Subject: Three-pole fuse base for D02 links

We build distribution boards for flats and small workshops. We need our own three-pole Neozed D02 fuse base for 63 A and 400 V AC, because the bought one ties us to one supplier. Plan for 100,000 a year. It should cost us no more than EUR 7 to make. We would like to sell a single-pole base later from the same tools.

It snaps on a 35 x 7.5 rail to EN 60715. The front goes through a 46 mm high cover window to DIN 43880. Our wiring ducts leave 75 mm of height, and our comb busbar sets the poles 26.8 mm apart. Its pins are 7 x 1.5 mm. Keep the base under 300 g.

Caps, links and gauge rings are standard parts to IEC 60269-3: E18 thread, cap 26 mm across, link 15.3 x 36 mm, ring 16.6 x 10.5 mm. Caps are tightened by hand, about 1 Nm. Each link gives off up to 5.5 W, and with links in, the base must stand a 50 kA fault.

The supply side takes 1 to 35 mm² of wire and the comb busbar together; the load side takes 1 to 25 mm². Fitters use a PZ2 driver at 2.5 Nm. They take the base off the rail with a flat blade up to 6.5 x 1.2 mm and then need both hands free.

With the caps in, it must be IP20. Creepage from live metal to the rail is to be 6.3 mm or more. Whatever can burn must be class V-0. A blown link must show at the front, from 50 V up, with less than 1 mA flowing.

We assemble in our own hall and work with the usual switchgear suppliers: ceramics, turning, plating, moulding, die casting, press work, springs, fasteners, electronics and machining.

## Design

**What the brief turns into**

- Current: 63 A through every joint of a pole.
- Terminal: 2.5 Nm on an M5 screw gives 2,500 / (0.16 x 5) = about 3,100 N.
- Cap: 1 Nm on a 3 mm pitch, with friction taken as 0.27 at a radius of 8.9 mm, gives 1,000 / (0.48 + 2.4) = about 350 N. It squeezes the link between thread and foot.
- Volume: 300,000 poles and 600,000 terminals a year, which pays for moulds and progressive dies.

**Design decisions**

1. **Three equal poles, not one wide body.** A single three-pole body would save joining parts, but it needs a large mould of its own and gives no single-pole base. One pole module, made three times, serves both products. Every pole carries the guides for a rail latch; only the middle one gets a latch.

2. **Each pole splits down its middle.** Wire mouths, thread groove and screw seats all lie across this seam, so two halves form them without slides, and the contacts are laid in from the side. A body with a front cover would need slides for the wire mouths. The halves are glass-filled PA6, class V-0, with walls mostly near 1.3 mm. Ceramic is the traditional choice, but at 2.4 against 1.36 g/cm³ and with walls of about 3 mm it would weigh some four times as much, which 300 g doesn't allow.

3. **The cap recess is open at the sides.** Caps of 26 mm at a pitch of 26.8 mm leave 0.8 mm between them, too little for a wall. The front recess is 27.4 mm wide and runs out through both sides of the pole.

4. **Supply goes to the deep contact.** The thread is the part a finger touches first with the cap out. With the supply on the foot contact, removing the link cuts the thread off from it, apart from the indicator's small current.

5. **A thin thread in a thick strap.** The E18 profile has radii of 0.875 mm. A 2 mm copper wall can't follow it; a 0.5 mm brass wall leaves an inner radius of 0.375 mm. So a brass shell is threaded on its own and welded by its flange behind the eye of the output strap. The cap pulls the flange against the strap, and the eye against the front wall of its groove. Both straps are 9 x 2 mm: 63 / 18 = 3.5 A/mm².

6. **A ribbed seat under the link.** The foot contact lies on three ribs 2.2 mm wide: 350 / (3 x 2.2 x 12) = 4.4 MPa. Seated, its face stands 0.55 mm in front of the well's floor, because the link is wider than the 12 mm pad and must not land on plastic. It lies 23.1 mm behind the shell's front rim. There is no spring in this loop; thread friction holds the cap. The force runs through PA6, which creeps when warm, and a slack contact at 63 A can start a fire. Before release, a steel spring must go into this loop to keep up the force, without letting the link sink onto the plastic floor. Its force and travel have yet to be worked out, and so has a way for the pad to give on its stiff 2 mm strap.

7. **One screw for wire and comb.** Two cages side by side, each 13.2 mm wide, take 26.4 mm before any wall, in a 26.8 mm pole. In line they add at least 11.3 mm to a height of 67.7 mm and pass 75 mm. So one M5 screw does both jobs. It first drives a pressure plate onto the busbar pin in front of the tongue, then draws a cage up behind it and clamps the wire. The load terminal works the same way, without the plate. The clamping force closes in steel and copper, not in plastic.

8. **Folded cages, not machined blocks.** The cost aim decides this. The cages are 1.8 mm strip, tapped through two lapped ends: 3.6 mm, or 4.5 pitches. The floor, taken as a simply supported beam under a spread load, sees 3,100 x 9.6 / 8 / 5.4 = 690 MPa, so it is case hardened. A thin wire in the middle doubles that to 1,380 MPa, and the laps, which lose half their width to the tapped hole, aren't worked out yet. Before release the strip must become thicker or of a stronger steel to suit both.

9. **Leaning screws.** The screws lean 5 degrees outward. At the pads their axis is 26.1 mm from the middle, so a 6 mm driver shank clears the nose, which ends at 22.5 mm.

10. **A latch that stays open.** A moulded spring foot would be one piece, but plastic held bent for years relaxes. A sliding latch with a steel spring keeps its force: 1.6 N/mm x 3 mm = 4.8 N at rest. Two barbs climb ridges and hold the latch open near the end of its 3.7 mm travel. Its sloped cheeks wedge the rail's lip against the seat.

11. **A longer way along the seam.** At a plain seam the input cage would be under 5 mm from the rail. A 2 mm lip interlocks there. Hollow pegs 5 mm long sheathe the rivets where they cross the seam.

12. **A flashing LED across each link.** A neon lamp is unsure at 50 V, whose peak is 71 V. Instead, resistors charge a capacitor, which a diac empties into an LED at about 32 V. A sound link shorts the circuit. The board lies 5.5 mm behind a 2.5 mm hole in the front.

13. **Slots for the heat.** Each side of a pole has five slots at the load terminal and six at the supply, 7.6 x 1.8 mm. Between poles they open into the gap there.

**Making the pieces**

- Halves: injection moulded, opening across the pole. Draft is mostly 0.6 degrees, but none on the foot contact's seat, so that it lies flat.
- Thread shell: drawn, pierced, thread rolled, welded to the strap, then nickel plated with it.
- Output strap and foot contact: progressive dies, with bend radii of 0.8 of the thickness. The foot contact is tinned.
- Cages: stamped, folded, tapped, case hardened, zinc plated.
- Screws: cold headed, thread rolled, hardened, zinc plated. The input screw's spigot must stay soft, so that it can be spread.
- Pressure plate: stamped C45, hardened, zinc plated.
- Latch: moulded along its travel, with two slides.
- Joining pins and clips: moulded in unfilled PA6, which bends further.
- Spring: coiled stainless wire, 0.5 mm.
- Indicator: FR4 board with two insulated leads.
- Bought: brass tubular rivets, 3 x 0.3 x 18 to DIN 7340, four a pole.

**Putting it together**

1. Weld the thread shell into the output strap's eye and plate the two.
2. Fit the output cage and start its screw.
3. Put the pressure plate in the input cage, run the screw in, spread its spigot in the plate and slip the cage over the foot contact's tongue.
4. Weld the indicator's leads to foot contact and eye.
5. Lay the whole group in a left half, close the right half and set four rivets.
6. Join the poles with four pins and three clips at each joint.
7. Slide the latch on from below and press its spring in from the rear.

**Check against the brief**

- Height 75 mm: met, 67.7 mm, or 71.4 mm with the latch open.
- Pole pitch 26.8 mm and window 46 mm: met; the nose is 45 mm.
- Rail 35 x 7.5 mm: met by size, with a recess of 35.3 mm; the hold is to be tested.
- Mass 300 g: met. The sum over all the pieces is about 240 g, still to be weighed.
- Thread, link and ring: met by size. Thread 18.7 / 17.0 mm, ribs on a 17 mm circle for the ring.
- Cap: to be tested, for fit and at 1 Nm. The recess is 27.4 mm wide at the front, but narrows to 24.3 mm from 7.3 mm in front of the shell, so the cap's 26 mm part must end before that.
- Wire: the small end is met, since the cages close to 0.6 mm and a 1 mm² wire is 1.1 mm thick. The 25 mm² mouth is 7.4 x 7 mm and the 35 mm² mouth 8 x 8 mm, both tight for stranded wire: to be tested. Safe entry is missed, as a wire can pass behind a half-closed cage.
- Comb busbar: met, a 2 mm gap behind a mouth 8 mm wide for a 7 x 1.5 mm pin.
- 2.5 Nm: missed on a thin wire, by the sum in decision 8; the rest is to be tested. The screws have the PZ2 recess. The cage floor relies on its hardening, and a thin wire loads it more locally, for which decision 8 asks for a stronger strip. The output screw's 4 mm tip presses the copper with about 250 MPa and will mark it.
- 63 A, 400 V, 5.5 W a link and 50 kA: missed for lasting use at 63 A, as no spring keeps up the force on the link; the rest is to be tested. The eye's ring carries up to 63 / 8.4 = 7.5 A/mm² over a short way.
- IP20: to be tested. I estimate that the test finger stops only 0.5 mm short of the cages.
- Creepage 6.3 mm: estimated at 7.6 mm at the worst place, by way of the latch spring; to be measured.
- V-0: specified for all moulded parts, but not shown at their thin sections, such as the clips' 0.8 mm legs; each grade's rating at that thickness must be confirmed. The board and the leads' insulation are still to be checked.
- Indicator from 50 V, under 1 mA: to be tested. The model shows the board without its parts. Their values have yet to be worked out, with over 400 / 0.001 = 400,000 ohms in series. With a blown link the load side still carries this small current.
- Removal with a blade: met by size, slot 6.7 x 2.1 mm. Whether the latch stays open is to be tested; pushing it back may take 15 to 30 N.
- Single pole from the same tools: met.
- EUR 7: not costed. Equal poles, halves without slides and stamped terminals serve it.

Other trade-offs: a terminal must be opened before its wire goes in, as no apron closes the space behind the cage. A wire pushed in there isn't clamped, and can arc or slip out live. Before release, each terminal must get a sprung flap that lies flat behind the open cage and follows it up to bar that space; the rail leaves no room for a rigid apron. How the flap is hinged and sprung, and how it fits there without shortening the creepage to the rail, has yet to be worked out. The model doesn't have these flaps yet, nor the steel spring that decision 6 calls for. At the worst tolerances the foot contact may stand only about 0.3 mm above the floor. The latch's nose stops only about 1 mm behind the rail's lip, so pull-off needs a test.

design.py (build123d, millimetres) builds the pieces and their assembly, and ends with product, the parts list, where each made piece names the folder of its shop programs. Its other words: bodies: what moves as one, the first standing still; joins: how the copies of a body hold; joints: a tree, each at 0 in the pose drawn; holds_by: the pair that keeps a setting, or hand, or load; stops: copies that meet at the end of a range; couples: gears, screws, belts and cables; followers: pushed along until they touch; springs: their two ends; order: each copy with the way it comes from, and how far; show: about six seconds of the product at work; stands: false if it is held, hung or bolted down; mounted: what a wall, door or bench holds; set: formed after fitting; limbs: a latch, tab or flap that bends as part of its piece; yearly: how many are made in a year; spec: the ratings, loads, sizes and flows of such a product; tools: tool points with their payload; harnesses: wires and cables with their ends, holds and runs, cut to length.

FILE: design.py
"""Three-pole D02 fuse base for a 35 mm rail, 63 A 400 V, with a blown-fuse lamp in each pole."""
from contextlib import contextmanager
from functools import cache
from math import asin, cos, radians, sin, sqrt, tan

from build123d import *


# A pole's own axes: X up the product, Y from the rail seat to the front, Z from the seam to the right.
POLES, PITCH, HEIGHT = 3, 26.8, 67.7
HALF = PITCH / 2
OUTPUT, INPUT = 1, -1  # the upper and the lower end
DRAFT, WALL, PLAY = 0.6, 1.3, 0.1

# Outline
NOSE_X, NOSE_Y, CROWN_R = 22.5, 53.6, 240  # DIN 43880 nose, 45 high
CROWN_Y = NOSE_Y + 1.8  # where the tangents of the crowned front meet
SHOULDER_Y, PAD_Y = 43.4, 44
RAIL_X, LIP_Y, HOOK_X, BACK_Y = 17.65, -1.2, 15.8, -4.6  # EN 60715 rail, 35 x 7.5
SEAT_X, ARCH_X, ARCH_Y, HEEL_X = 15, 11, 4.8, 22.9

# Side
BACK_Z, PANEL_Z = 9, 8
BULGE_Z, BULGE_R, BULGE_Y = 13.2, 56, 13.6
BAND_Y, BAND_T = 42.4, 37.5  # rear edge of the full-width front
BOSS_D, BOSS_BORE, RIVET_Z = 7.6, 5.3, 8.1
FRONT_BOSS, REAR_BOSS = (15.5, 42.6), (14.5, 8.5)
BOSSES = [(side * x, y) for x, y in (FRONT_BOSS, REAR_BOSS) for side in (OUTPUT, INPUT)]
PANEL_S, PANEL_T = (-5, 6.5), 9.6
VENT, VENT_S, VENT_PITCH = (7.6, 1.8), 0.8, 4
VENTS = {OUTPUT: (14.2, 5), INPUT: (12.8, 6)}  # first slot, count
NOTCHES = {OUTPUT: (13.3, 17.3), INPUT: (16.7, 20.7)}
POCKET, POCKET_MOUTH, POCKET_THROAT = (9.2, 4.4), (6.4, 2.4), (4.6, 1.8)
MOUTH_Z, CATCH_Z = 12, 8.2
SCOOP_X, SCOOP_Y, SCOOP_Z = (4, 10.4, 17.6), (43.7, 48.6, 52.7), 9.8
DIMPLE_D, DIMPLE_Y = 7.6, 19

# Front and well: IEC 60269-3 size D02, for a cap of 26, a link 36 long and a gauge ring 16.6 x 10.5
DISH_D, DISH_Y, DISH_GAP = 27.4, 50, 9.2
BORE_D, BORE_Y = 24.3, 42.8
LAMP_X, LAMP_D = -17.8, 2.5
WELL_X, RING_D, RIB_X, RIB_Y, RIB = 10, 17, 7.6, 30, 1.2
FLOOR_Y, FLOOR_T, CHAMBER_Z, CHAMBER_R = 19, 1.2, 11.6, 34
FOOT_PROUD = 0.6  # a link's tip is wider than the foot contact and must stay off the floor
LEAD_IN_Y, DISC_D, DISCS = (26.5, 36), 3.4, [(-3.4, 27), (-3.4, 34)]
LUG_W, FLOOR_SLOT = 2.7, 1.3
PROP_X, PROP, PROP_Y, BACK_RIB = 4.6, 2.2, 15.6, 1.6  # three ribs take the link's thrust from the foot contact

# Thread shell: IEC 60269-3 round thread E18
E18_MAJOR, E18_PITCH, E18_R = 18.7, 3, 0.875
E18_DEPTH = 2 * E18_R - sqrt(4 * E18_R**2 - E18_PITCH**2 / 4)
SHELL_T, SHELL_H = 0.5, 3.2  # its wall, and how far it stands in front of the output strap
SHELL_D, FLANGE_D = E18_MAJOR + 2 * SHELL_T, 23  # the flange is welded behind the strap's eye

# Terminals: s runs outward from a screw's axis, t along it toward the front
LEAN, AXIS_X, END_S = 5, 22.3, 8.05
DRIVER_D, RETAINER_D, RETAINER_T = 7.4, 7, 37.8
SCREW_D, SCREW_PITCH, HEAD_D, HEAD_H, DOME_H = 5, 0.8, 8.5, 2.8, 0.7
CROSS, CROSS_DEPTH, CROSS_RIB = (5.2, 1), 2.7, 1.5  # ISO 4757 PZ2 recess; its wings end square
BLANK_D = 4.5  # the shank before its thread is rolled
HEAD_T = RETAINER_T - 3 * PLAY - HEAD_H
SCREW_L = {OUTPUT: 16, INPUT: 15.5}
WIRE_GAP, BAR_GAP = {OUTPUT: 7, INPUT: 8}, 2  # for 25 and 35 mm2 and a comb busbar's pin
CAGE_L, CAGE_W, CAGE_SHEET, CAGE_R, LAP_GAP = 10, 9.6, 1.8, 1.45, 0.05
TIP_OUT = {OUTPUT: 0.5, INPUT: 0.8}  # a loosened screw meets its rim before the plate meets the cage
PLATE_W, PLATE_SHEET, SPIGOT_D, SPIGOT_HEAD = 8.2, 1.2, 3, 3.7
ENTRY_W, COLLAR_H = {OUTPUT: 7.4, INPUT: 8}, 1.2  # they stop the IEC 60529 test finger short of cage and tongue
STRAP_W, STRAP_SHEET, STRAP_R = 9, 2, 1.6
GROOVE_L, GROOVE_DEPTH, GROOVE_PITCH, GROOVES = 6, 0.18, 1.2, 5  # serration that grips the wire
EYE_D, EYE_BORE, FOOT_W = 24, SHELL_D + PLAY, 12
KNEE_X, LEG_S, TONGUE_S = 14.35, -8.2, 4.4
TIP_T = {side: HEAD_T - SCREW_L[side] for side in SCREW_L}
TONGUE_T = {OUTPUT: TIP_T[OUTPUT] - STRAP_SHEET, INPUT: TIP_T[INPUT] - PLATE_SHEET - BAR_GAP - STRAP_SHEET}
CAGE_T = {side: TONGUE_T[side] - WIRE_GAP[side] - CAGE_SHEET for side in TIP_T}
CAGE_H = {side: TIP_T[side] + TIP_OUT[side] - CAGE_T[side] for side in TIP_T}  # up to the underside of the lap
SHUT = CAGE_R - sqrt(CAGE_R**2 - (CAGE_R - (CAGE_W - STRAP_W) / 2)**2)  # the gap at which the cage's corners meet the tongue
STROKE = {side: round(WIRE_GAP[side] - SHUT, 2) for side in TIP_T}
BAY_S, BAY_Z, BAY_WALL_S = CAGE_L / 2 + 2 * PLAY, CAGE_W / 2 + CAGE_SHEET + 2 * PLAY, -7
SHELL_Y = BORE_Y - PLAY - SHELL_H  # the front of the eye
EYE_Y, FOOT_Y = SHELL_Y - STRAP_SHEET, FLOOR_Y + FOOT_PROUD - STRAP_SHEET

# Rail latch: every pole has its guides, and the middle pole carries it
LATCH_Z, LATCH_X, LATCH_Y, LATCH_TRAVEL = 12.6, -18.8, 5.3, 3.7
GUIDE_Y, GUIDE_Z, GROOVE_Z, RUN = 2.9, 10.3, 8.1, 0.15
RELIEF_X = (-26.8, -23.5)
DECK_Y = LIP_Y - RUN
TAB_X, SLOT, SLOT_X = -HEIGHT / 2, (6.7, 2.1), -31.3  # the pull tab takes ISO 2380 blades to 6.5 x 1.2
WEDGE_Y = -0.15  # the latch's cheeks slope up to here and wedge the rail's lip
ARM_X, ARM_Z, ARM_W, ARM_SHEET = (-32, -19), 7.3, 4, 1.4
BARB_X, BARB_Z, BARB_H, BARB_HOOK, BARB_TOP = -20.6, (5.5, 8), 0.9, 0.1, 0.3
RIDGE_X, RAMP_ANGLE, HOLD_ANGLE = -22.9, 35, 40  # the detent
SPRING_D, SPRING_WIRE, SPRING_COILS, SPRING_FREE = 4, 0.5, 8, 13
SPRING_X, SPRING_Y = (-29, -19), -1.3

# Indicator and joining parts
BOARD, BOARD_AT = (17, 5.8, 0.8), (-18.05, 47.6)  # its face lies 5.5 behind the front
LEAD_AT = (5.6, -1.6)  # pads of the leads, on the back of the board
RIVET_D, RIVET_WALL, RIVET_HEAD, RIVET_SET = 3, 0.3, 4.5, 4.2  # DIN 7340
PEG_D, PEG_L, SLEEVE_D = 4.9, 5, 6.8  # pegs sheathe the rivets across the seam, for 6.3 of creepage
PIN_D, PIN_BORE, PIN_L = BOSS_BORE + 0.08, 3.2, 9  # a press fit
CLIP_SHEET, CLIP_LEG, CLIP_BARB = 1.6, 0.8, 0.5


def leaning(side, s, t):
    """The point s outward of a terminal screw's axis and t along it."""
    a = radians(LEAN)
    return side * (AXIS_X + s * cos(a) + t * sin(a)), t * cos(a) - s * sin(a)


def at_depth(side, s, y):
    """The point s outward of a terminal screw's axis, y in front of the rail seat."""
    return leaning(side, s, (y + s * sin(radians(LEAN))) / cos(radians(LEAN)))


def terminal(side, s=0, t=0):
    return Pos(*leaning(side, s, t)) * Rot(0, 0, -side * LEAN)


POCKETS = [*(terminal(side, -7.2, 27.5) * Rot(0, 0, 90) for side in (OUTPUT, INPUT)), Pos(0, 11.5)]


def rounded(*corners):
    """A polygon; a third number rounds its corner."""
    with BuildLine(mode=Mode.PRIVATE) as rim:
        FilletPolyline(*[c[:2] for c in corners], radius=[c[2] if c[2:] else 0 for c in corners], close=True)
    make_face(rim.edges())


def mirrored(*corners):
    """The corners of one end, followed by those of the other."""
    return [*corners, *((-x, *rest) for x, *rest in reversed(corners) if x)]


def box(x0, x1, y0, y1, mode=Mode.ADD):
    with Locations(((x0 + x1) / 2, (y0 + y1) / 2)):
        Rectangle(abs(x1 - x0), abs(y1 - y0), mode=mode)


def bay(side, s0, s1, t0, t1, mode=Mode.ADD):
    with Locations(terminal(side)):
        box(side * s0, side * s1, t0, t1, mode)


@contextmanager
def drafted(start, end, mode=Mode.ADD, plane=Plane.XY, angle=DRAFT):
    """Extrudes what is sketched from one level of the plane to another; it narrows by the draft as it goes."""
    with BuildSketch(mode=Mode.PRIVATE) as section:
        yield
    base = plane.offset(start)
    neutral = base if end > start else base.reverse()
    prisms = [Solid.extrude(base * face, neutral.z_dir * abs(end - start)) for face in section.faces()]
    add([p.draft(p.faces().sort_by(neutral.location.z_axis)[1:-1], neutral, angle) for p in prisms], mode=mode)


def barrel(d, y0, y1, at=Pos()):
    """Half a cylinder along Y on the seam, its ends drafted."""
    with BuildPart() as part:
        with drafted(0, d):
            box(-d, d, y0, y1)
        with Locations(Pos(0, y0) * Rot(-90, 0, 0)):
            Cylinder(d / 2, 3 * (y1 - y0), mode=Mode.INTERSECT)
    return at * part.part


def vault(z, r):
    """The cylinder along Y that a bulged wall follows."""
    return Pos(0, 0, z - r) * Solid.make_cylinder(r, 60, Plane.XZ.reverse())


def strip(path, sheet, r):
    """The edge view of a strip that is bent along a centre line."""
    with BuildLine(mode=Mode.PRIVATE) as line:
        FilletPolyline(*path, radius=r + sheet / 2)
    trace(line.edges(), sheet)


def strap_path(side):
    middle = TONGUE_T[side] + STRAP_SHEET / 2
    tongue = [leaning(side, LEG_S, middle), leaning(side, TONGUE_S, middle)]
    if side == OUTPUT:
        y = EYE_Y + STRAP_SHEET / 2
        return [(-EYE_D / 2, y), (KNEE_X, y), *tongue]
    y = FOOT_Y + STRAP_SHEET / 2
    return [(FOOT_W / 2, y), (-WELL_X - WALL, y), *tongue]


def cage_path(side):
    z, floor, lap = (CAGE_W + CAGE_SHEET) / 2, CAGE_SHEET / 2, CAGE_H[side] + CAGE_SHEET / 2
    top = lap + CAGE_SHEET + LAP_GAP
    return [(CAGE_W / 2 - CAGE_R + 0.3, lap), (-z, lap), (-z, floor), (z, floor), (z, top), (-CAGE_W / 2, top)]


@cache
def outside():
    """The outer form of a half: all that the mould's cavity gives it."""
    front = mirrored((*at_depth(OUTPUT, END_S, 41.2), 2), (NOSE_X, SHOULDER_Y, 0.5), (NOSE_X, NOSE_Y, 2), (0, CROWN_Y, CROWN_R))
    arch = mirrored((-RAIL_X, LIP_Y), (-RAIL_X, 0), (-SEAT_X, 0), (-ARCH_X, ARCH_Y, 4))
    hook = [(HOOK_X, LIP_Y - 0.6), (HOOK_X, BACK_Y, 0.5), (HEEL_X, BACK_Y, 0.6), (*at_depth(OUTPUT, END_S, ARCH_Y), 1)]
    with BuildPart() as body:
        with drafted(0, HALF):
            rounded(at_depth(INPUT, END_S, LIP_Y), *arch, *hook, *front)
        with drafted(HALF, BACK_Z, Mode.SUBTRACT):  # narrower behind the front band
            rounded(*mirrored((40, -8), leaning(OUTPUT, 14, BAND_T), leaning(OUTPUT, -10, BAND_T), (12, BAND_Y)))
        fillet(body.faces().sort_by(Axis.Z)[-1].edges(), 0.45)

        with BuildPart():  # bulge over the well
            with drafted(PANEL_Z, HALF):
                rounded(*mirrored((0, BULGE_Y + 1.6, 38), at_depth(OUTPUT, PANEL_S[0], 9.8), at_depth(OUTPUT, PANEL_S[0], SHOULDER_Y)))
            add(vault(BULGE_Z, BULGE_R), mode=Mode.INTERSECT)
        with drafted(HALF, BULGE_Z - 0.25, Mode.SUBTRACT), Locations((0, DIMPLE_Y)):
            Circle(DIMPLE_D / 2)
        with drafted(0, ENTRY_W[INPUT] / 2 + WALL):  # collar round the supply wire's entry
            bay(INPUT, END_S - 1, END_S + COLLAR_H, CAGE_T[INPUT] + CAGE_SHEET - WALL, TONGUE_T[INPUT] + WALL)

        for side in (OUTPUT, INPUT):
            with drafted(BULGE_Z, PANEL_Z, Mode.SUBTRACT):  # sunk terminal panel
                bay(side, PANEL_S[0] - PLAY, PANEL_S[1], PANEL_T, BAND_T - PLAY)
            with drafted(BULGE_Z, PANEL_Z + 0.4, Mode.SUBTRACT):
                with Locations(*[terminal(side, PANEL_S[0], t) for t in NOTCHES[side]]):
                    RectangleRounded(4, 2, 0.6)
            with drafted(BACK_Z, BAY_Z - 0.5, Mode.SUBTRACT):  # vents
                first, count = VENTS[side]
                with Locations(*[terminal(side, VENT_S, first + k * VENT_PITCH) for k in range(count)]):
                    SlotOverall(*VENT)

        with BuildPart(mode=Mode.SUBTRACT):  # scoops that follow the cap's recess
            (x0, x1, x2), (y0, y1, y2) = SCOOP_X, SCOOP_Y
            with drafted(HALF, SCOOP_Z):
                rounded((x0, y0), (x2, y0), (x2, y2, 0.6), (x1, y2 + 0.4, 0.6), (x1, y1), (x0, y1))
                mirror(about=Plane.YZ)
            with drafted(HALF, 6.5):
                box(x1 - 1, DISH_D / 2, y0 + 2, y1 - 0.3)
                mirror(about=Plane.YZ)
            add([barrel(BORE_D + 3.5, BAND_Y, CROWN_Y), barrel(DISH_D + 2 * WALL, y1 + 0.2, CROWN_Y)], mode=Mode.SUBTRACT)

        with BuildPart() as rib:  # arched rib between the rear bosses
            with drafted(PANEL_Z, HALF - PLAY):
                rounded(*mirrored((17.2, 10.4), (10, BULGE_Y + 1.5, 16)), *mirrored((-14, 10.4), (-9, BULGE_Y - PLAY, 14)))
            fillet(rib.edges().group_by(Axis.Z)[-1], 0.4)
        with BuildPart() as lugs:  # bosses and pockets that join the poles
            with drafted(6, HALF):
                with Locations(*BOSSES):
                    Circle(BOSS_D / 2)
                with Locations(*POCKETS):
                    RectangleRounded(*POCKET, 1.2)
            fillet(lugs.edges().group_by(Axis.Z)[-1], 0.3)
        with drafted(HALF, RIVET_Z, Mode.SUBTRACT), Locations(*BOSSES):
            Circle(BOSS_BORE / 2)
        with drafted(RIVET_Z, 0, Mode.SUBTRACT), Locations(*BOSSES):
            Circle(RIVET_D / 2 + 0.2)
        with drafted(HALF, MOUTH_Z, Mode.SUBTRACT), Locations(*POCKETS):
            RectangleRounded(*POCKET_MOUTH, 0.3)
        with drafted(HALF, CATCH_Z - 0.5, Mode.SUBTRACT), Locations(*POCKETS):
            Rectangle(POCKET_THROAT[0] + PLAY, POCKET_THROAT[1])

        with BuildPart() as pads:  # pads round the screws, pointing the way of the current
            with drafted(-4, 0, plane=Plane((0, PAD_Y, 0), x_dir=(1, 0, 0), z_dir=(0, 1, tan(radians(DRAFT)))), angle=3):
                rounded((NOSE_X - 1, -7.2), (NOSE_X + 18.5, 0, 5.1), (NOSE_X - 1, 7.2))
                rounded((1 - NOSE_X, 4.1), (-31.4, 7.4, 2), (-31.5, 0), (-31.4, -7.4, 2), (1 - NOSE_X, -4.1))
            fillet([e for f in pads.faces().sort_by(Axis.Y)[-2:] for e in f.edges()], 0.4)
            split(bisect_by=Plane.XY)

        with BuildPart():  # two relieved ribs guide the latch
            x = at_depth(INPUT, END_S, 0)[0] + 0.2
            with drafted(BACK_Z - 0.5, GUIDE_Z + 0.5):
                box(x - 1, LATCH_X + 1, 0, 0.85)
                box(x - 1, LATCH_X + 1, GUIDE_Y - 0.95, GUIDE_Y + 0.5)
            with BuildSketch(Plane.XZ):
                rounded((x, 0), (LATCH_X, 0), (LATCH_X, GUIDE_Z), (RELIEF_X[1], GUIDE_Z), (RELIEF_X[1] - 0.3, BACK_Z + 0.1), (RELIEF_X[0], GUIDE_Z, 4), (x, GUIDE_Z, 1))
            extrude(amount=5, both=True, mode=Mode.INTERSECT)
        with drafted(HALF, GROOVE_Z, Mode.SUBTRACT):
            box(-HEIGHT / 2, LATCH_X, GUIDE_Y, LATCH_Y)
        with drafted(GUIDE_Z, 3.5, Mode.SUBTRACT), Locations((-22.2, 1.4)), GridLocations(4.8, 1, 3, 1):  # core-outs; their webs prop the guide
            Rectangle(3.7, 1)
    return body.part


def cells(x, y0, y1, ribs, rib):
    """The hollows beside and between ribs under the foot contact."""
    box(-x, x, y0, y1)
    for at in ribs:
        box(at - rib / 2, at + rib / 2, y0 - 1, y1 + 1, Mode.SUBTRACT)


def entry(side, t0, t1, r):
    """Half of an opening in the end wall."""
    z = ENTRY_W[side] / 2
    with BuildPart() as part:
        with BuildSketch(terminal(side, END_S) * Rot(90, 90, 0)):
            rounded((t0, 0), (t0 + 0.05, z, r), (t1 - 0.05, z, r), (t1, 0))
        extrude(amount=2, both=True)
    return part.part


@cache
def rooms():
    """The hollows of a half, which the mould's core gives it."""
    with BuildPart() as room:
        with drafted(0, HALF):  # well
            cells(WELL_X, PROP_Y, FLOOR_Y - FLOOR_T, (-PROP_X, 0, PROP_X), PROP)
            box(-WELL_X, WELL_X, FLOOR_Y, EYE_Y)
            for side in (OUTPUT, INPUT):  # ways of the straps
                x = side * (WELL_X + WALL)
                rounded((x, BULGE_Y + 0.3), *(at_depth(side, BAY_WALL_S, y) for y in (BULGE_Y + 0.3, SHELL_Y + 1)), (x, SHELL_Y + 1))
        add(vault(CHAMBER_Z, CHAMBER_R), mode=Mode.INTERSECT)
        with BuildPart(mode=Mode.SUBTRACT):  # ribs that lead in and centre the gauge ring
            for x, y in ((-RIB_X, RIB_Y), (0, LEAD_IN_Y[1] - 0.5), (RIB_X, RIB_Y)):
                with drafted(CHAMBER_Z + PLAY, sqrt((RING_D / 2)**2 - max(abs(x) - RIB / 2, 0)**2)):
                    box(x - RIB / 2, x + RIB / 2, FLOOR_Y - 0.5, y)
            with BuildSketch():
                rounded((0, LEAD_IN_Y[0]), (RING_D / 2 - PLAY, LEAD_IN_Y[0]), (CHAMBER_Z - PLAY, LEAD_IN_Y[1]), (0, LEAD_IN_Y[1]))
            revolve(axis=Axis.Y, mode=Mode.SUBTRACT)
        with drafted(CHAMBER_Z + PLAY, CHAMBER_Z - 0.5, Mode.SUBTRACT), Locations(*DISCS):
            Circle(DISC_D / 2)
        with drafted(CHAMBER_Z, STRAP_W / 2 + PLAY, Mode.SUBTRACT):  # cheek that keeps strap and shell from turning with the cap
            box(WELL_X + 1, AXIS_X, EYE_Y - 2 - WALL, EYE_Y - 2)
        with BuildSketch():  # seat of the foot contact: without draft, so that it lies flat on its ribs
            box(-FOOT_W / 2 - 0.3, FOOT_W / 2 + PLAY, FOOT_Y - 0.05, FLOOR_Y + 0.5)
        extrude(amount=FOOT_W / 2 + PLAY)
        with drafted(0, 9.5), GridLocations(LUG_W + FLOOR_SLOT, 1, 2, 1), Locations((0, FLOOR_Y - 0.7)):  # slots in the floor
            Rectangle(FLOOR_SLOT, 2.4)
        with BuildPart():  # the lug between them ends round
            z = FOOT_W / 2 + LUG_W / 2 + PLAY
            with drafted(0, z - 0.3):
                box(-LUG_W / 2 - 0.3, LUG_W / 2 + 0.3, FOOT_Y, FLOOR_Y + 0.3)
            with Locations(Pos(0, FLOOR_Y, z + 0.05) * Rot(90, 0, 0)):
                Cylinder(LUG_W / 2, 2 * WELL_X, mode=Mode.SUBTRACT)

        add(barrel(BORE_D, BORE_Y, CROWN_Y + 1))  # recess for the cap
        add(barrel(SHELL_D + 5 * PLAY, SHELL_Y - 1, BORE_Y + 1))
        add(barrel(EYE_D + 2 * PLAY, EYE_Y - SHELL_T - 1.5 * PLAY, SHELL_Y + 1.5 * PLAY))  # groove of the eye
        with BuildPart():
            with BuildSketch(Plane.XZ.offset(-DISH_Y)) as dish:
                Circle(DISH_D / 2)
                Rectangle(2 * DISH_GAP, PITCH + 4)
                fillet([v for v in dish.vertices() if abs(v.Y) < HALF], 5)
            extrude(amount=-7)
            with drafted(0, HALF + 0.5, Mode.INTERSECT):
                box(-NOSE_X, NOSE_X, DISH_Y, CROWN_Y + 1.2)

        for side in (OUTPUT, INPUT):
            with drafted(0, BAY_Z):  # pocket of cage and screw
                bay(side, -BAY_S, BAY_S, CAGE_T[side] - PLAY, RETAINER_T)
            with drafted(0, CAGE_W / 2):  # the end wall is thinner beside the cage's way
                bay(side, BAY_S - 1, END_S - WALL, CAGE_T[side] + 0.5, RETAINER_T - 3)
            with drafted(0, STRAP_W / 2 + PLAY):
                strip(strap_path(side), STRAP_SHEET + 2 * PLAY, STRAP_R - PLAY)
                box(-FOOT_W / 2, WELL_X, PROP_Y, RIB_Y, Mode.SUBTRACT)  # the slot spares the foot contact's ribs
            add(entry(side, CAGE_T[side] + CAGE_SHEET, TONGUE_T[side], 1.2))  # for the wire
            add(barrel(RETAINER_D, RETAINER_T - 1, RETAINER_T + 2, terminal(side)))
            add(barrel(DRIVER_D, RETAINER_T + 1.8, PAD_Y + 2, terminal(side)))
            with drafted(0, HALF - WALL):  # shoulder and nose
                x = NOSE_X - WALL
                rounded(leaning(side, -6.4, RETAINER_T + WALL), leaning(side, END_S - WALL, RETAINER_T + WALL), at_depth(side, END_S - WALL, 40.1),
                        (side * x, SHOULDER_Y - 1.1), (side * x, NOSE_Y - 1.2, 0.8), (side * (SCOOP_X[2] + 1.2), NOSE_Y - 1.1))
            with drafted(0, SCOOP_Z - 1.1):
                box(side * (DISH_D / 2 + 1.2), side * (x - 0.2), FRONT_BOSS[1], NOSE_Y - 1.3)
            with drafted(HALF, DRIVER_D / 2, Mode.SUBTRACT):  # rib beside the screw
                bay(side, -0.5, 0.5, RETAINER_T + 1, PAD_Y)
        add(entry(INPUT, TONGUE_T[INPUT] + STRAP_SHEET - PLAY, TONGUE_T[INPUT] + STRAP_SHEET + BAR_GAP + 0.4, 0.4))  # for the comb busbar's pin
        with drafted(0, 6):  # the input screw is held above and below only
            bay(INPUT, -2.8, 2.8, RETAINER_T - 1, RETAINER_T + WALL + 0.5)
        with drafted(0, 6.5):  # way of the indicator's leads
            rounded(leaning(INPUT, BAY_WALL_S + 0.6, RETAINER_T - 3), leaning(INPUT, BAY_WALL_S + 1.2, RETAINER_T + 3), (-14, BAND_Y - 2), (-14, EYE_Y - 2))
        add(barrel(LAMP_D, NOSE_Y - 2, CROWN_Y, Pos(LAMP_X, 0)))
        with BuildPart(mode=Mode.SUBTRACT):  # the board's slot: cheeks at its end and a rail along its edge, with a funnel
            x, y = BOARD_AT[0] - BOARD[1] / 2, BOARD_AT[1] + BOARD[2] / 2
            with drafted(HALF, BOARD[0] / 2 - 0.9):
                box(-NOSE_X, -DISH_D / 2, y - 2, y + 2)
            with drafted(BOARD[0] / 2, 0):
                box(-NOSE_X, x + 0.45, y - 1.8, y + 1.8)
            with drafted(0, HALF, Mode.SUBTRACT):
                box(-HEIGHT / 2, 0, y - BOARD[2] / 2 - 0.15, y + BOARD[2] / 2 + 0.15)
            with drafted(0, 1.2, Mode.SUBTRACT, angle=30):
                box(-HEIGHT / 2, 0, y - 1.1, y + 1.1)
        with drafted(HALF, RIVET_Z - WALL, Mode.SUBTRACT), Locations(*BOSSES[:2]):  # sleeves of the front rivets
            Circle(BOSS_D / 2 + PLAY)
        with drafted(RIVET_Z, 0, Mode.SUBTRACT), Locations(*BOSSES[:2]):
            Circle(SLEEVE_D / 2)

        with drafted(0, BACK_Z - 1.5):  # behind the well and in the hook
            cells(WELL_X + 0.6, ARCH_Y + 1.5, BULGE_Y - 0.3, (-PROP_X, PROP_X), BACK_RIB)
            rounded((19.2, BACK_Y + 1.5), (22.2, BACK_Y + 1.5), (29.2, 5.2), (29.3, 5.9), (18.6, 6.8), (17.6, 4.4), (14.2, 3.6), (15.8, 1.5), (19.2, 1.5))
            rounded((-16.3, 3.9), (-13.2, 3.9), (-12.4, 5.1), (-16.3, 5.1))
        with drafted(0, CATCH_Z), Locations(*POCKETS):  # windows behind the clips' ledges
            Rectangle(POCKET_MOUTH[0], POCKET_THROAT[1] + 0.2)

        add(barrel(SPRING_D + 0.2, SPRING_X[0], SPRING_X[1] + 0.3, Pos(0, SPRING_Y) * Rot(0, 0, -90)))
    return room.part


def track():
    """The way of a latch's barb: over a ridge, which holds the latch open, to the stop"""
    depth, start, end = BARB_H + 0.2, ARM_X[1] + PLAY, BARB_X - LATCH_TRAVEL - PLAY
    y, crest = LIP_Y + depth, RIDGE_X + 0.2
    ridge = [(crest + depth / tan(radians(RAMP_ANGLE)), y), (crest, LIP_Y), (RIDGE_X, LIP_Y), (RIDGE_X - depth / tan(radians(HOLD_ANGLE)), y)]
    with BuildPart() as part:
        with drafted(0, BARB_Z[1] + 2 * PLAY):
            rounded((start, LIP_Y - 1), (start, y), *ridge, (end - BARB_HOOK - 0.05, y), (end, DECK_Y), (end, LIP_Y - 1))
    return part.part


def pegs(play):
    """Hollow pegs round the rivets and a lip, which lengthen the creepage along the seam; with play, their sockets"""
    with BuildPart() as part:
        with drafted(0, 2 + 2 * play):  # the lip runs from face to face between input cage and rail
            box(-HEIGHT / 2, -ARCH_X, 1.7 - play, 2.7 + play)
        add(outside(), mode=Mode.INTERSECT)
        with drafted(0, PEG_L + 2 * play), Locations(*BOSSES):
            Circle(PEG_D / 2 + play)
        if not play:
            chamfer(part.edges().group_by(Axis.Z)[-1], 0.2)
            with drafted(PEG_L, 0, Mode.SUBTRACT), Locations(*BOSSES):
                Circle(RIVET_D / 2 + PLAY)
    return part.part


@cache
def half_shell():
    with BuildPart() as part:
        add(outside())
        add([rooms(), track()], mode=Mode.SUBTRACT)
    return part.part


def make_right_half():
    with BuildPart() as part:
        add([half_shell(), pegs(0).mirror(Plane.XY)])
    return part.part


def make_left_half():
    with BuildPart() as part:
        add(half_shell())
        add(pegs(PLAY), mode=Mode.SUBTRACT)
        mirror(about=Plane.XY, mode=Mode.REPLACE)
    return part.part


def thread_form(inset):
    """The solid inside the shell's right-hand E18 thread, which runs out in a cone at each end; grown by inset."""
    flank, points = asin(E18_PITCH / 4 / E18_R), []
    crest, root = E18_MAJOR / 2 - E18_R, E18_MAJOR / 2 - E18_DEPTH + E18_R
    for k in range(-6, 6):
        a = flank * k / 6
        points.append(((E18_R + inset) * sin(a), crest + (E18_R + inset) * cos(a)))
        points.append((E18_PITCH / 2 + (E18_R - inset) * sin(a), root - (E18_R - inset) * cos(a)))
    section = Edge.make_spline([Vector(r, 0).rotate(Axis.Z, -360 * z / E18_PITCH) for z, r in sorted(points)], periodic=True)
    rear, run_out = -STRAP_SHEET - SHELL_T, 2
    length, r = SHELL_H - rear, E18_MAJOR / 2 + 0.02 + inset * sqrt(2)
    with BuildPart() as part:
        add(Solid.extrude_linear_with_rotation(Pos(0, 0, rear) * Face(Wire([section])), (0, 0, rear), (0, 0, length), 360 * length / E18_PITCH))
        with BuildSketch(Plane.XZ):
            rounded((0, rear), (r, rear), (r - run_out, rear + run_out), (r - run_out, SHELL_H - run_out), (r, SHELL_H), (0, SHELL_H))
        revolve(axis=Axis.Z)
    return part.part


def make_thread_shell():
    """A drawn sleeve, threaded along its length; the cap pulls its flange against the back of the strap's eye."""
    with BuildPart() as shell:
        add(thread_form(SHELL_T))
        with BuildSketch(Plane.XZ):
            box(SHELL_D / 2 + 0.02, FLANGE_D, 0, 2 * SHELL_H)
        revolve(axis=Axis.Z, mode=Mode.SUBTRACT)
        with BuildSketch(Plane.XY.offset(-STRAP_SHEET)):
            Circle(FLANGE_D / 2)
        extrude(amount=-SHELL_T)
        add(thread_form(0), mode=Mode.SUBTRACT)
    return shell.part


def serration():
    """Grooves that are coined across a clamping face; they lie along Y, under Z = 0."""
    with BuildPart() as part:
        with BuildSketch(Plane.XZ), GridLocations(GROOVE_PITCH, 1, GROOVES, 1):
            Polygon((-2 * GROOVE_DEPTH, GROOVE_DEPTH), (0, -GROOVE_DEPTH), (2 * GROOVE_DEPTH, GROOVE_DEPTH), align=None)
        extrude(amount=GROOVE_L / 2, both=True)
    return part.part


def strap_plan(side):
    """A strap's outline: X along its centre line, from the axis of the well."""
    with BuildSketch() as plan:
        box(0, side * 60, -STRAP_W / 2, STRAP_W / 2)
        if side == OUTPUT:
            Circle(EYE_D / 2)
        else:
            RectangleRounded(FOOT_W, FOOT_W, 2)
        fillet([v for v in plan.vertices() if abs(abs(v.Y) - STRAP_W / 2) < 0.01 and abs(v.X) < EYE_D], 1)
        if side == OUTPUT:
            Circle(EYE_BORE / 2, mode=Mode.SUBTRACT)
    return plan.sketch


def strap(side):
    with BuildPart() as part:
        with BuildSketch():
            strip(strap_path(side), STRAP_SHEET, STRAP_R)
        extrude(amount=HALF, both=True)
        extrude(Plane.XZ * strap_plan(side), -NOSE_Y, mode=Mode.INTERSECT)
        add(terminal(side, t=TONGUE_T[side]) * Rot(90, 0, 0) * serration(), mode=Mode.SUBTRACT)
    return part.part


def make_output_strap():
    return strap(OUTPUT)


def make_foot_contact():
    return strap(INPUT)


def cage(side):
    """A box folded from strip, tapped M5 through its lapped ends."""
    with BuildPart() as part:
        with BuildSketch(Plane.YZ):
            strip(cage_path(side), CAGE_SHEET, CAGE_R)
        extrude(amount=CAGE_L / 2, both=True)
        with Locations((0, 0, CAGE_H[side])):
            Cylinder(SCREW_D / 2, 6 * CAGE_SHEET, mode=Mode.SUBTRACT)
        add(Pos(0, 0, CAGE_SHEET) * serration(), mode=Mode.SUBTRACT)
    return part.part


def make_output_cage():
    return cage(OUTPUT)


def make_input_cage():
    return cage(INPUT)


def screw_profile(side, shank, tip):
    """From the floor of the recess over head and shank to the tip."""
    top, neck, end = HEAD_H + DOME_H, BLANK_D / 2, -SCREW_L[side]
    head = [(0, top - CROSS_DEPTH), (0.8, top - CROSS_DEPTH), (1.6, top), (RETAINER_D / 2 - 0.2, HEAD_H), (HEAD_D / 2, HEAD_H, 0.4), (HEAD_D / 2, 0, 0.3), (neck, 0, 0.3)]
    thread = [(neck, -1), (shank / 2, -1.2)] * (shank > BLANK_D) + [(shank / 2, end + shank / 2 - 2), (2, end)]
    return head + thread + tip


def cross():
    """The corners of the recess's four wings and of the grooves between them."""
    a, b = CROSS[0] / 2, CROSS[1] / 2
    quarter = (a, -b), (a, b), (2 * b, b), (CROSS_RIB, CROSS_RIB), (b, 2 * b)
    return [tuple(Vector(x, y).rotate(Axis.Z, 90 * k))[:2] for k in range(4) for x, y in quarter]


def screw(profile):
    with BuildPart() as part:
        with BuildSketch(Plane.XZ):
            rounded(*profile)
        revolve(axis=Axis.Z)
        with BuildSketch(Plane.XY.offset(HEAD_H + DOME_H)):
            Polygon(*cross())
        extrude(amount=-CROSS_DEPTH, mode=Mode.SUBTRACT)
    return part.part


def make_output_screw():
    return screw(screw_profile(OUTPUT, SCREW_D, [(0, -SCREW_L[OUTPUT])]))


def make_input_screw():
    """Its spigot is spread in the pressure plate's countersink, so that it still turns there."""
    top, end = -SCREW_L[INPUT], -SCREW_L[INPUT] - PLATE_SHEET
    spigot = [(SPIGOT_D / 2, top), (SPIGOT_D / 2, end + (SPIGOT_HEAD - SPIGOT_D) / 2), (SPIGOT_HEAD / 2, end), (0, end)]
    return screw(screw_profile(INPUT, SCREW_D, spigot))


def make_pressure_plate():
    with BuildPart() as plate:
        with BuildSketch():
            RectangleRounded(CAGE_L, PLATE_W, PLATE_SHEET / 2)
        extrude(amount=-PLATE_SHEET)
        CounterSinkHole(SPIGOT_D / 2 + PLAY, SPIGOT_HEAD / 2 + 2 * PLAY, counter_sink_angle=90)
    return plate.part


@cache
def latch_windows():
    """What the mould's slide forms from the rear: barb arms, the spring's way in and the screwdriver's slot"""
    rear, (root, tip) = BACK_Y - 2, ARM_X
    with BuildPart() as part:
        for z in (-ARM_Z, ARM_Z):
            with drafted(rear, DECK_Y + PLAY, plane=Plane.ZX):
                box(z - ARM_W / 2 - 1.05, z + ARM_W / 2 + 1.05, root, tip + 0.9)
                box(z - ARM_W / 2 + PLAY, z + ARM_W / 2 - PLAY, root, tip - PLAY, Mode.SUBTRACT)
            with drafted(rear, DECK_Y - ARM_SHEET, plane=Plane.ZX):
                box(z - ARM_W / 2 - 0.5, z + ARM_W / 2 + 0.5, root, tip + 0.5)
        with drafted(rear, SPRING_Y - 0.3, plane=Plane.ZX):
            box(-SPRING_D / 2 + 0.05, SPRING_D / 2 - 0.05, SPRING_X[0] - 0.2, SPRING_X[1] + 0.05)
        with drafted(rear, DECK_Y + PLAY, plane=Plane.ZX), Locations((0, SLOT_X)):
            RectangleRounded(*SLOT, 0.3)
    return part.part


def spring_trough():
    with BuildPart() as part:
        with BuildSketch(Plane.YZ.offset(SPRING_X[0] - 0.2)), Locations((SPRING_Y, 0)):
            Circle(SPRING_D / 2 + 0.2)
        extrude(amount=SPRING_X[1] - SPRING_X[0] + 0.2)
    return part.part


@cache
def latch_body():
    guide, lug, front = GUIDE_Z + RUN, GROOVE_Z + RUN, LATCH_Y - RUN
    section = mirrored((LATCH_Z, BACK_Y, 0.5), (LATCH_Z, front, 0.5), (lug + PLAY, front), (lug + PLAY, GUIDE_Y + RUN), (guide, GUIDE_Y + RUN), (guide, DECK_Y))
    with BuildPart() as latch:
        for end in (HOOK_X - 2, 1 - TAB_X):
            with drafted(-BARB_X, end, plane=Plane.ZY):
                rounded(*section)
        with BuildSketch():  # the nose has a lead-in of 35 degrees for the rail's lip
            rounded((TAB_X, BACK_Y - 1), (-HOOK_X - 2.8, BACK_Y - 1), (-HOOK_X, DECK_Y - 0.3), (-HOOK_X, DECK_Y), (LATCH_X, WEDGE_Y),
                    (LATCH_X, front + PLAY), (*at_depth(INPUT, END_S - 1, front + PLAY), 1.8), (TAB_X, DECK_Y + 0.3))
        extrude(amount=HALF, both=True, mode=Mode.INTERSECT)
        with BuildSketch(Plane.XY.offset(BARB_Z[0]), Plane.XY.offset(-BARB_Z[1])):  # barbs
            x, y = BARB_X - BARB_HOOK, LIP_Y + BARB_H
            heel = x + BARB_TOP + (y - DECK_Y) / tan(radians(HOLD_ANGLE))
            Polygon((BARB_X, DECK_Y - 0.3), (heel, DECK_Y - 0.3), (heel, DECK_Y), (x + BARB_TOP, y), (x, y), (BARB_X, DECK_Y), align=None)
        extrude(amount=BARB_Z[1] - BARB_Z[0])
    return latch.part


def make_rail_latch():
    with BuildPart() as latch:
        add(latch_body())
        add([latch_windows(), spring_trough()], mode=Mode.SUBTRACT)
    return latch.part


def make_latch_spring():
    """The room that its coils take, as fitted."""
    with BuildPart() as spring:
        with BuildSketch():
            Circle(SPRING_D / 2)
            Circle(SPRING_D / 2 - SPRING_WIRE, mode=Mode.SUBTRACT)
        extrude(amount=SPRING_X[1] - SPRING_X[0])
    return spring.part


def make_indicator_board():
    with BuildPart() as board:
        with BuildSketch():
            Rectangle(*BOARD[:2])
        extrude(amount=BOARD[2])
    return board.part


def make_rivet():
    """Tubular, as set: a flange at one end and a rolled rim at the other."""
    r, z = RIVET_D / 2, RIVET_Z + RIVET_WALL
    with BuildPart() as rivet:
        with BuildSketch(Plane.XZ):
            rounded((r, RIVET_Z), (RIVET_HEAD / 2, RIVET_Z), (RIVET_HEAD / 2, z), (r - RIVET_WALL, z, 0.4),
                    (r - RIVET_WALL, -z, 0.4), (RIVET_SET / 2, -z, 0.2), (RIVET_SET / 2, -RIVET_Z), (r, -RIVET_Z))
        revolve(axis=Axis.Z)
    return rivet.part


def make_joining_pin():
    with BuildPart() as pin:
        with drafted(0, PIN_L / 2):
            Circle(PIN_D / 2)
        chamfer(pin.edges().sort_by(Axis.Z)[-1], 0.3)
        with drafted(PIN_L / 2, 0, Mode.SUBTRACT):
            Circle(PIN_BORE / 2)
        mirror(about=Plane.XY)
    return pin.part


def make_joining_clip():
    """An H with a barb on each leg; its bar lies in the mouths of two facing pockets."""
    bar, catch, x = HALF - MOUTH_Z - PLAY, HALF - CATCH_Z + PLAY, POCKET_THROAT[0] / 2 - PLAY
    with BuildPart() as clip:
        with BuildSketch():
            ear, inner = POCKET_MOUTH[0] / 2 - 0.2, x - CLIP_LEG
            rounded((0, 0), (ear, 0), (ear, bar), (x, bar), (x, catch), (x + CLIP_BARB, catch), (x + CLIP_BARB, catch + 0.3),
                    (x - 0.1, catch + 1.4), (inner, catch + 1.4), (inner, 0.7, 0.6), (0, 0.7))
            mirror(about=Plane.YZ)
            mirror(about=Plane.XZ)
        extrude(amount=CLIP_SHEET / 2, both=True)
    return clip.part


def pole(k):
    """The place of pole k, counted from the left; k + 0.5 is the joint after it."""
    return Location(Plane(((k - (POLES - 1) / 2) * PITCH, 0, HEIGHT / 2), x_dir=(0, 0, 1), z_dir=(1, 0, 0)))


FORWARD = Rot(-90, 0, 0)  # turns a piece's Z to the pole's front
poles = [pole(k) for k in range(POLES)]
seams = [pole(k + 0.5) for k in range(POLES - 1)]
BOARD_PLACE = Location(Plane((*BOARD_AT, 0), x_dir=(0, 0, 1), z_dir=(0, 1, 0)))

if __name__ == "__main__":
    left_half, right_half, latch, spring = make_left_half(), make_right_half(), make_rail_latch(), make_latch_spring()
    shell, output_strap, foot_contact, board = make_thread_shell(), make_output_strap(), make_foot_contact(), make_indicator_board()
    output_cage, output_screw = make_output_cage(), make_output_screw()
    input_cage, input_screw, plate = make_input_cage(), make_input_screw(), make_pressure_plate()
    rivet, pin, clip = make_rivet(), make_joining_pin(), make_joining_clip()
    assembly = Compound(children=[
        *[p * left_half for p in poles],  # Left half
        *[p * right_half for p in poles],  # Right half
        *[p * Pos(0, SHELL_Y) * FORWARD * shell for p in poles],  # Thread shell
        *[p * output_strap for p in poles],  # Output strap
        *[p * foot_contact for p in poles],  # Foot contact
        *[p * terminal(OUTPUT, t=CAGE_T[OUTPUT]) * FORWARD * output_cage for p in poles],  # Output cage
        *[p * terminal(OUTPUT, t=HEAD_T) * FORWARD * output_screw for p in poles],  # Output screw
        *[p * terminal(INPUT, t=CAGE_T[INPUT]) * FORWARD * input_cage for p in poles],  # Input cage
        *[p * terminal(INPUT, t=HEAD_T) * FORWARD * input_screw for p in poles],  # Input screw
        *[p * terminal(INPUT, t=TIP_T[INPUT] - PLATE_SHEET) * Rot(90, 0, 0) * plate for p in poles],  # Pressure plate
        *[p * BOARD_PLACE * board for p in poles],  # Indicator board
        poles[1] * latch,  # Rail latch-1
        poles[1] * Pos(SPRING_X[0], SPRING_Y) * Rot(0, 90, 0) * spring,  # Latch spring-1
        *[p * Pos(x, y) * rivet for p in poles for x, y in BOSSES],  # Rivet
        *[s * Pos(x, y) * pin for s in seams for x, y in BOSSES],  # Joining pin
        *[s * pocket * Rot(90, 0, 0) * clip for s in seams for pocket in POCKETS],  # Joining clip
    ])

RIGHT, LEFT, FRONT, REAR, DOWN = [1, 0, 0], [-1, 0, 0], [0, -1, 0], [0, 1, 0], [0, 0, -1]
HOUSING, BLUE_ZINC = "#dedddb plastic", "blue zinc steel"
TURN = 360 / SCREW_PITCH  # degrees of a terminal screw for each mm
NUMBERS = range(1, POLES + 1)


def spot(n, x, y, z=0):
    return list((poles[n - 1] * Pos(x, y, z)).position)


def way(side, s, t):
    """A terminal's direction in the product."""
    (x0, y0), (x1, y1) = leaning(side, 0, 0), leaning(side, s, t)
    return [0, y0 - y1, x1 - x0]


def terminal_joints(n):
    """The output screw turns in place and lifts its cage; the input screw also sinks with the plate that is riveted loosely on it."""
    top, bottom = ({"at": spot(n, *leaning(side, 0, TIP_T[side])), "axis": way(side, 0, -1)} for side in (OUTPUT, INPUT))
    return [
        {"name": f"output screw {n}", "type": "hinge", "on": "frame", "moves": f"output screw {n}", **top, "range": [0, STROKE[OUTPUT] * TURN]},
        {"name": f"output cage {n}", "type": "slide", "on": "frame", "moves": f"output cage {n}", **top, "range": [-STROKE[OUTPUT], 0]},
        {"name": f"plate {n}", "type": "slide", "on": "frame", "moves": f"plate {n}", **bottom, "range": [0, BAR_GAP], "after": {f"input screw {n}": BAR_GAP * TURN}},
        # with no busbar under the plate, screw and cage run the busbar's gap further
        {"name": f"input screw {n}", "type": "hinge", "on": f"plate {n}", "moves": f"input screw {n}", **bottom, "range": [0, STROKE[INPUT] * TURN]},
        {"name": f"input cage {n}", "type": "slide", "on": f"plate {n}", "moves": f"input cage {n}", **bottom, "range": [-STROKE[INPUT], 0]},
    ]


def screw_thread(side):
    return [{"male": True, "d": SCREW_D, "pitch": SCREW_PITCH, "from": [0, 0, -1.2], "to": [0, 0, -SCREW_L[side]]}]


def cage_thread(side):
    return [{"male": False, "d": SCREW_D, "pitch": SCREW_PITCH, "from": [0, 0, CAGE_H[side]], "to": [0, 0, CAGE_H[side] + 2 * CAGE_SHEET + LAP_GAP]}]


def leads(n):
    """Two leads put the indicator across the fuse link. They are welded to foot contact and eye in a fixture, before these meet any plastic."""
    board, z = f"Indicator board-{n}", LEAD_AT[0]
    foot, eye = (-WELL_X - 3.2, FOOT_Y + 0.8), (-EYE_D / 2 + 0.2, EYE_Y + STRAP_SHEET / 2)
    return {
        "name": f"Indicator {n}", "after": board,
        "ends": {"line": {"board": board, "ref": "J1", "out": REAR}, "load": {"board": board, "ref": "J2", "out": REAR},
                 "foot": {"on": f"Foot contact-{n}", "by": "weld", "at": spot(n, *foot, -2.5), "out": FRONT},
                 "eye": {"on": f"Output strap-{n}", "by": "weld", "at": spot(n, *eye, 2), "out": DOWN}},
        "runs": [["line", 31, spot(n, -19.8, 42, -4.8), spot(n, -16.5, 37, -3.5), "foot"], ["load", 16, spot(n, -19.8, 42, 4.8), spot(n, -16.5, 38.2, 3), "eye"]],
        "wires": [["LINE", "line.1", "foot.1", "AWG28 PTFE 600 V red", 0.001], ["LOAD", "load.1", "eye.1", "AWG28 PTFE 600 V red", 0.001]],
    }


def put(copies, source, travel):
    return {"put": copies, "from": source, "travel": travel}


def copies(piece, count, n):
    return [f"{piece}-{count * (n - 1) + k + 1}" for k in range(count)]


def pole_steps(n):
    return [
        {"put": [f"Left half-{n}"]},
        {"group": f"contacts {n}", "steps": [
            {"put": [f"Output strap-{n}"]}, put([f"Thread shell-{n}"], REAR, 10),
            put([f"Output cage-{n}"], way(OUTPUT, 1, 0), 15), put([f"Output screw-{n}"], way(OUTPUT, 0, 1), 25),
            {"group": f"input {n}", "steps": [
                {"put": [f"Input cage-{n}"]}, put([f"Pressure plate-{n}"], way(INPUT, 1, 0), 15),
                put([f"Input screw-{n}"], way(INPUT, 0, 1), 25), put([f"Foot contact-{n}"], way(INPUT, -1, 0), 15)]},
            put([f"@input {n}"], RIGHT, 30), put([f"Indicator board-{n}"], RIGHT, 25)]},
        put([f"@contacts {n}"], RIGHT, 30),
        put([f"Right half-{n}"], RIGHT, 30),
        put(copies("Rivet", 4, n), RIGHT, 30),
    ]


product = {
    "name": "Three-pole D02 fuse base with blown-fuse lamps",
    "yearly": 100000,
    "pieces": {
        "Left half": {"folder": "left_half", "material": "PA6-GF30 V0", "finish": HOUSING},
        "Right half": {"folder": "right_half", "material": "PA6-GF30 V0", "finish": HOUSING},
        "Thread shell": {"folder": "thread_shell", "material": "brass C260", "finish": "nickel"},
        "Output strap": {"folder": "output_strap", "material": "copper ETP", "finish": "nickel"},
        "Foot contact": {"folder": "foot_contact", "material": "copper ETP", "finish": "tin"},
        "Output cage": {"folder": "output_cage", "material": "structural steel S355", "finish": "zinc steel", "threads": cage_thread(OUTPUT)},
        "Output screw": {"folder": "output_screw", "material": "cold-heading steel C10C", "finish": BLUE_ZINC, "threads": screw_thread(OUTPUT)},
        "Input cage": {"folder": "input_cage", "material": "structural steel S355", "finish": "zinc steel", "threads": cage_thread(INPUT)},
        "Input screw": {"folder": "input_screw", "material": "cold-heading steel C10C", "finish": BLUE_ZINC, "threads": screw_thread(INPUT), "set": True},
        "Pressure plate": {"folder": "pressure_plate", "material": "steel C45", "finish": "zinc steel"},
        "Indicator board": {"folder": "indicator_board", "material": "FR4", "finish": "green"},
        "Rail latch": {"folder": "rail_latch", "material": "PA6-GF30 V0", "finish": HOUSING},
        "Latch spring": {"folder": "latch_spring", "material": "stainless steel 304", "finish": "stainless steel"},
        "Rivet": {"bought": "tubular rivet 3 x 0.3 x 18, DIN 7340, brass, grips 16.2", "material": "brass", "finish": "brass", "grams": 0.4, "set": True},
        "Joining pin": {"folder": "joining_pin", "material": "PA6 V0", "finish": HOUSING},
        "Joining clip": {"folder": "joining_clip", "material": "PA6 V0", "finish": HOUSING},
    },
    "bodies": {
        "frame": ["Left half-1"], "latch": ["Rail latch-1"],
        **{f"{end.lower()} {n}": [f"{end}-{n}"] for n in NUMBERS for end in ("Output screw", "Output cage", "Input screw", "Input cage")},
        **{f"plate {n}": [f"Pressure plate-{n}"] for n in NUMBERS},
    },
    "joins": [
        *([f"Thread shell-{n}", f"Output strap-{n}", "weld"] for n in NUMBERS),  # resistance welds round the flange
        # a rivet is rolled over on the left half only; its flange bears on the right one
        *([rivet, f"{half} half-{n}", "stake"] for n in NUMBERS for rivet in copies("Rivet", 4, n) for half in ("Left", "Right")),
        *([clip, half, "snap"] for n in NUMBERS[:-1] for clip in copies("Joining clip", 3, n) for half in (f"Right half-{n}", f"Left half-{n + 1}")),
        *([pin, half, "press"] for n in NUMBERS[:-1] for pin in copies("Joining pin", 4, n) for half in (f"Right half-{n}", f"Left half-{n + 1}")),
    ],
    "joints": [
        *(joint for n in NUMBERS for joint in terminal_joints(n)),
        {"name": "latch", "type": "slide", "on": "frame", "moves": "latch", "at": spot(2, LATCH_X, GUIDE_Y), "axis": DOWN, "range": [0, LATCH_TRAVEL],
         "holds_by": ["Rail latch-1", "Left half-2"]},
    ],
    "couples": [{"follows": f"{end.lower()} cage {n}", "drive": f"{end.lower()} screw {n}", "ratio": -1 / TURN, "between": [f"{end} cage-{n}", f"{end} screw-{n}"]}
                for n in NUMBERS for end in ("Output", "Input")],
    "stops": [
        {"joint": "latch", "at": 0, "between": ["Rail latch-1", "Right half-2"]},
        {"joint": "latch", "at": LATCH_TRAVEL, "between": ["right barb", "Right half-2"]},
        *({"joint": f"output cage {n}", "at": -STROKE[OUTPUT], "between": [f"Output cage-{n}", f"Output strap-{n}"]} for n in NUMBERS),
        *({"joint": f"input cage {n}", "at": -STROKE[INPUT], "between": [f"Input cage-{n}", f"Foot contact-{n}"]} for n in NUMBERS),
        *({"joint": f"plate {n}", "at": BAR_GAP, "between": [f"Pressure plate-{n}", f"Foot contact-{n}"]} for n in NUMBERS),
    ],
    "limbs": [{"name": f"{half.lower()} barb", "of": "Rail latch-1", "at": spot(2, ARM_X[0], DECK_Y - ARM_SHEET / 2, z), "axis": LEFT, "range": [0, 4.3],
               "box": [[ARM_X[0], DECK_Y - ARM_SHEET - 0.2, z - ARM_W / 2 - 0.3], [ARM_X[1] + 0.3, 0, z + ARM_W / 2 + 0.3]]}
              for half, z in (("Left", -ARM_Z), ("Right", ARM_Z))],
    "followers": [{"joint": f"{half.lower()} barb", "between": [f"{half.lower()} barb", f"{half} half-2"], "toward": -1} for half in ("Left", "Right")],
    "springs": [{"copy": "Latch spring-1", "from": ["frame", spot(2, SPRING_X[0], SPRING_Y)], "to": ["latch", spot(2, SPRING_X[1], SPRING_Y)]}],
    "harnesses": [leads(n) for n in NUMBERS],
    "order": [
        *pole_steps(1),
        *(step for n in NUMBERS[1:] for step in (
            put(copies("Joining pin", 4, n - 1) + copies("Joining clip", 3, n - 1), RIGHT, 15),
            {"group": f"pole {n}", "steps": pole_steps(n)}, put([f"@pole {n}"], RIGHT, 15))),
        put(["Rail latch-1"], DOWN, 20), put(["Latch spring-1"], REAR, 10),
    ],
    "show": [
        {"move": {"latch": LATCH_TRAVEL}, "seconds": 0.7}, {"move": {"latch": 0}, "seconds": 0.5},
        {"move": {joint: value for n in NUMBERS for joint, value in ((f"input screw {n}", BAR_GAP * TURN), (f"plate {n}", BAR_GAP))}, "seconds": 1},
        {"move": {f"{end} screw {n}": 5 * TURN for n in NUMBERS for end in ("input", "output")}, "seconds": 2},
        *({"light": on, "seconds": 0.5} for on in (True, False, True)),
    ],
    "stands": False,
    "mounted": [f"{half} half-{n}" for n in NUMBERS for half in ("Left", "Right")],
    "spec": {
        "size": [POLES * PITCH, 59.1, HEIGHT], "grams": 240, "volts": 400, "amps": 63, "hz": 50, "ka": 50, "watts_lost": 16.5, "ip": 20,
        "mates": [["Right half-2", "DIN foot"], ["Thread shell-1", "E18"], ["Input cage-1", "comb terminal"]],
        "loads": [{"joint": "output screw 1", "newton_metres": 2.5}, {"joint": "input screw 1", "newton_metres": 2.5}],
        "swap": {"pull": FRONT, "grip": "Right half-2", "release": "latch", "live": False, "tools": True},  # it tilts off its hooks
    },
}
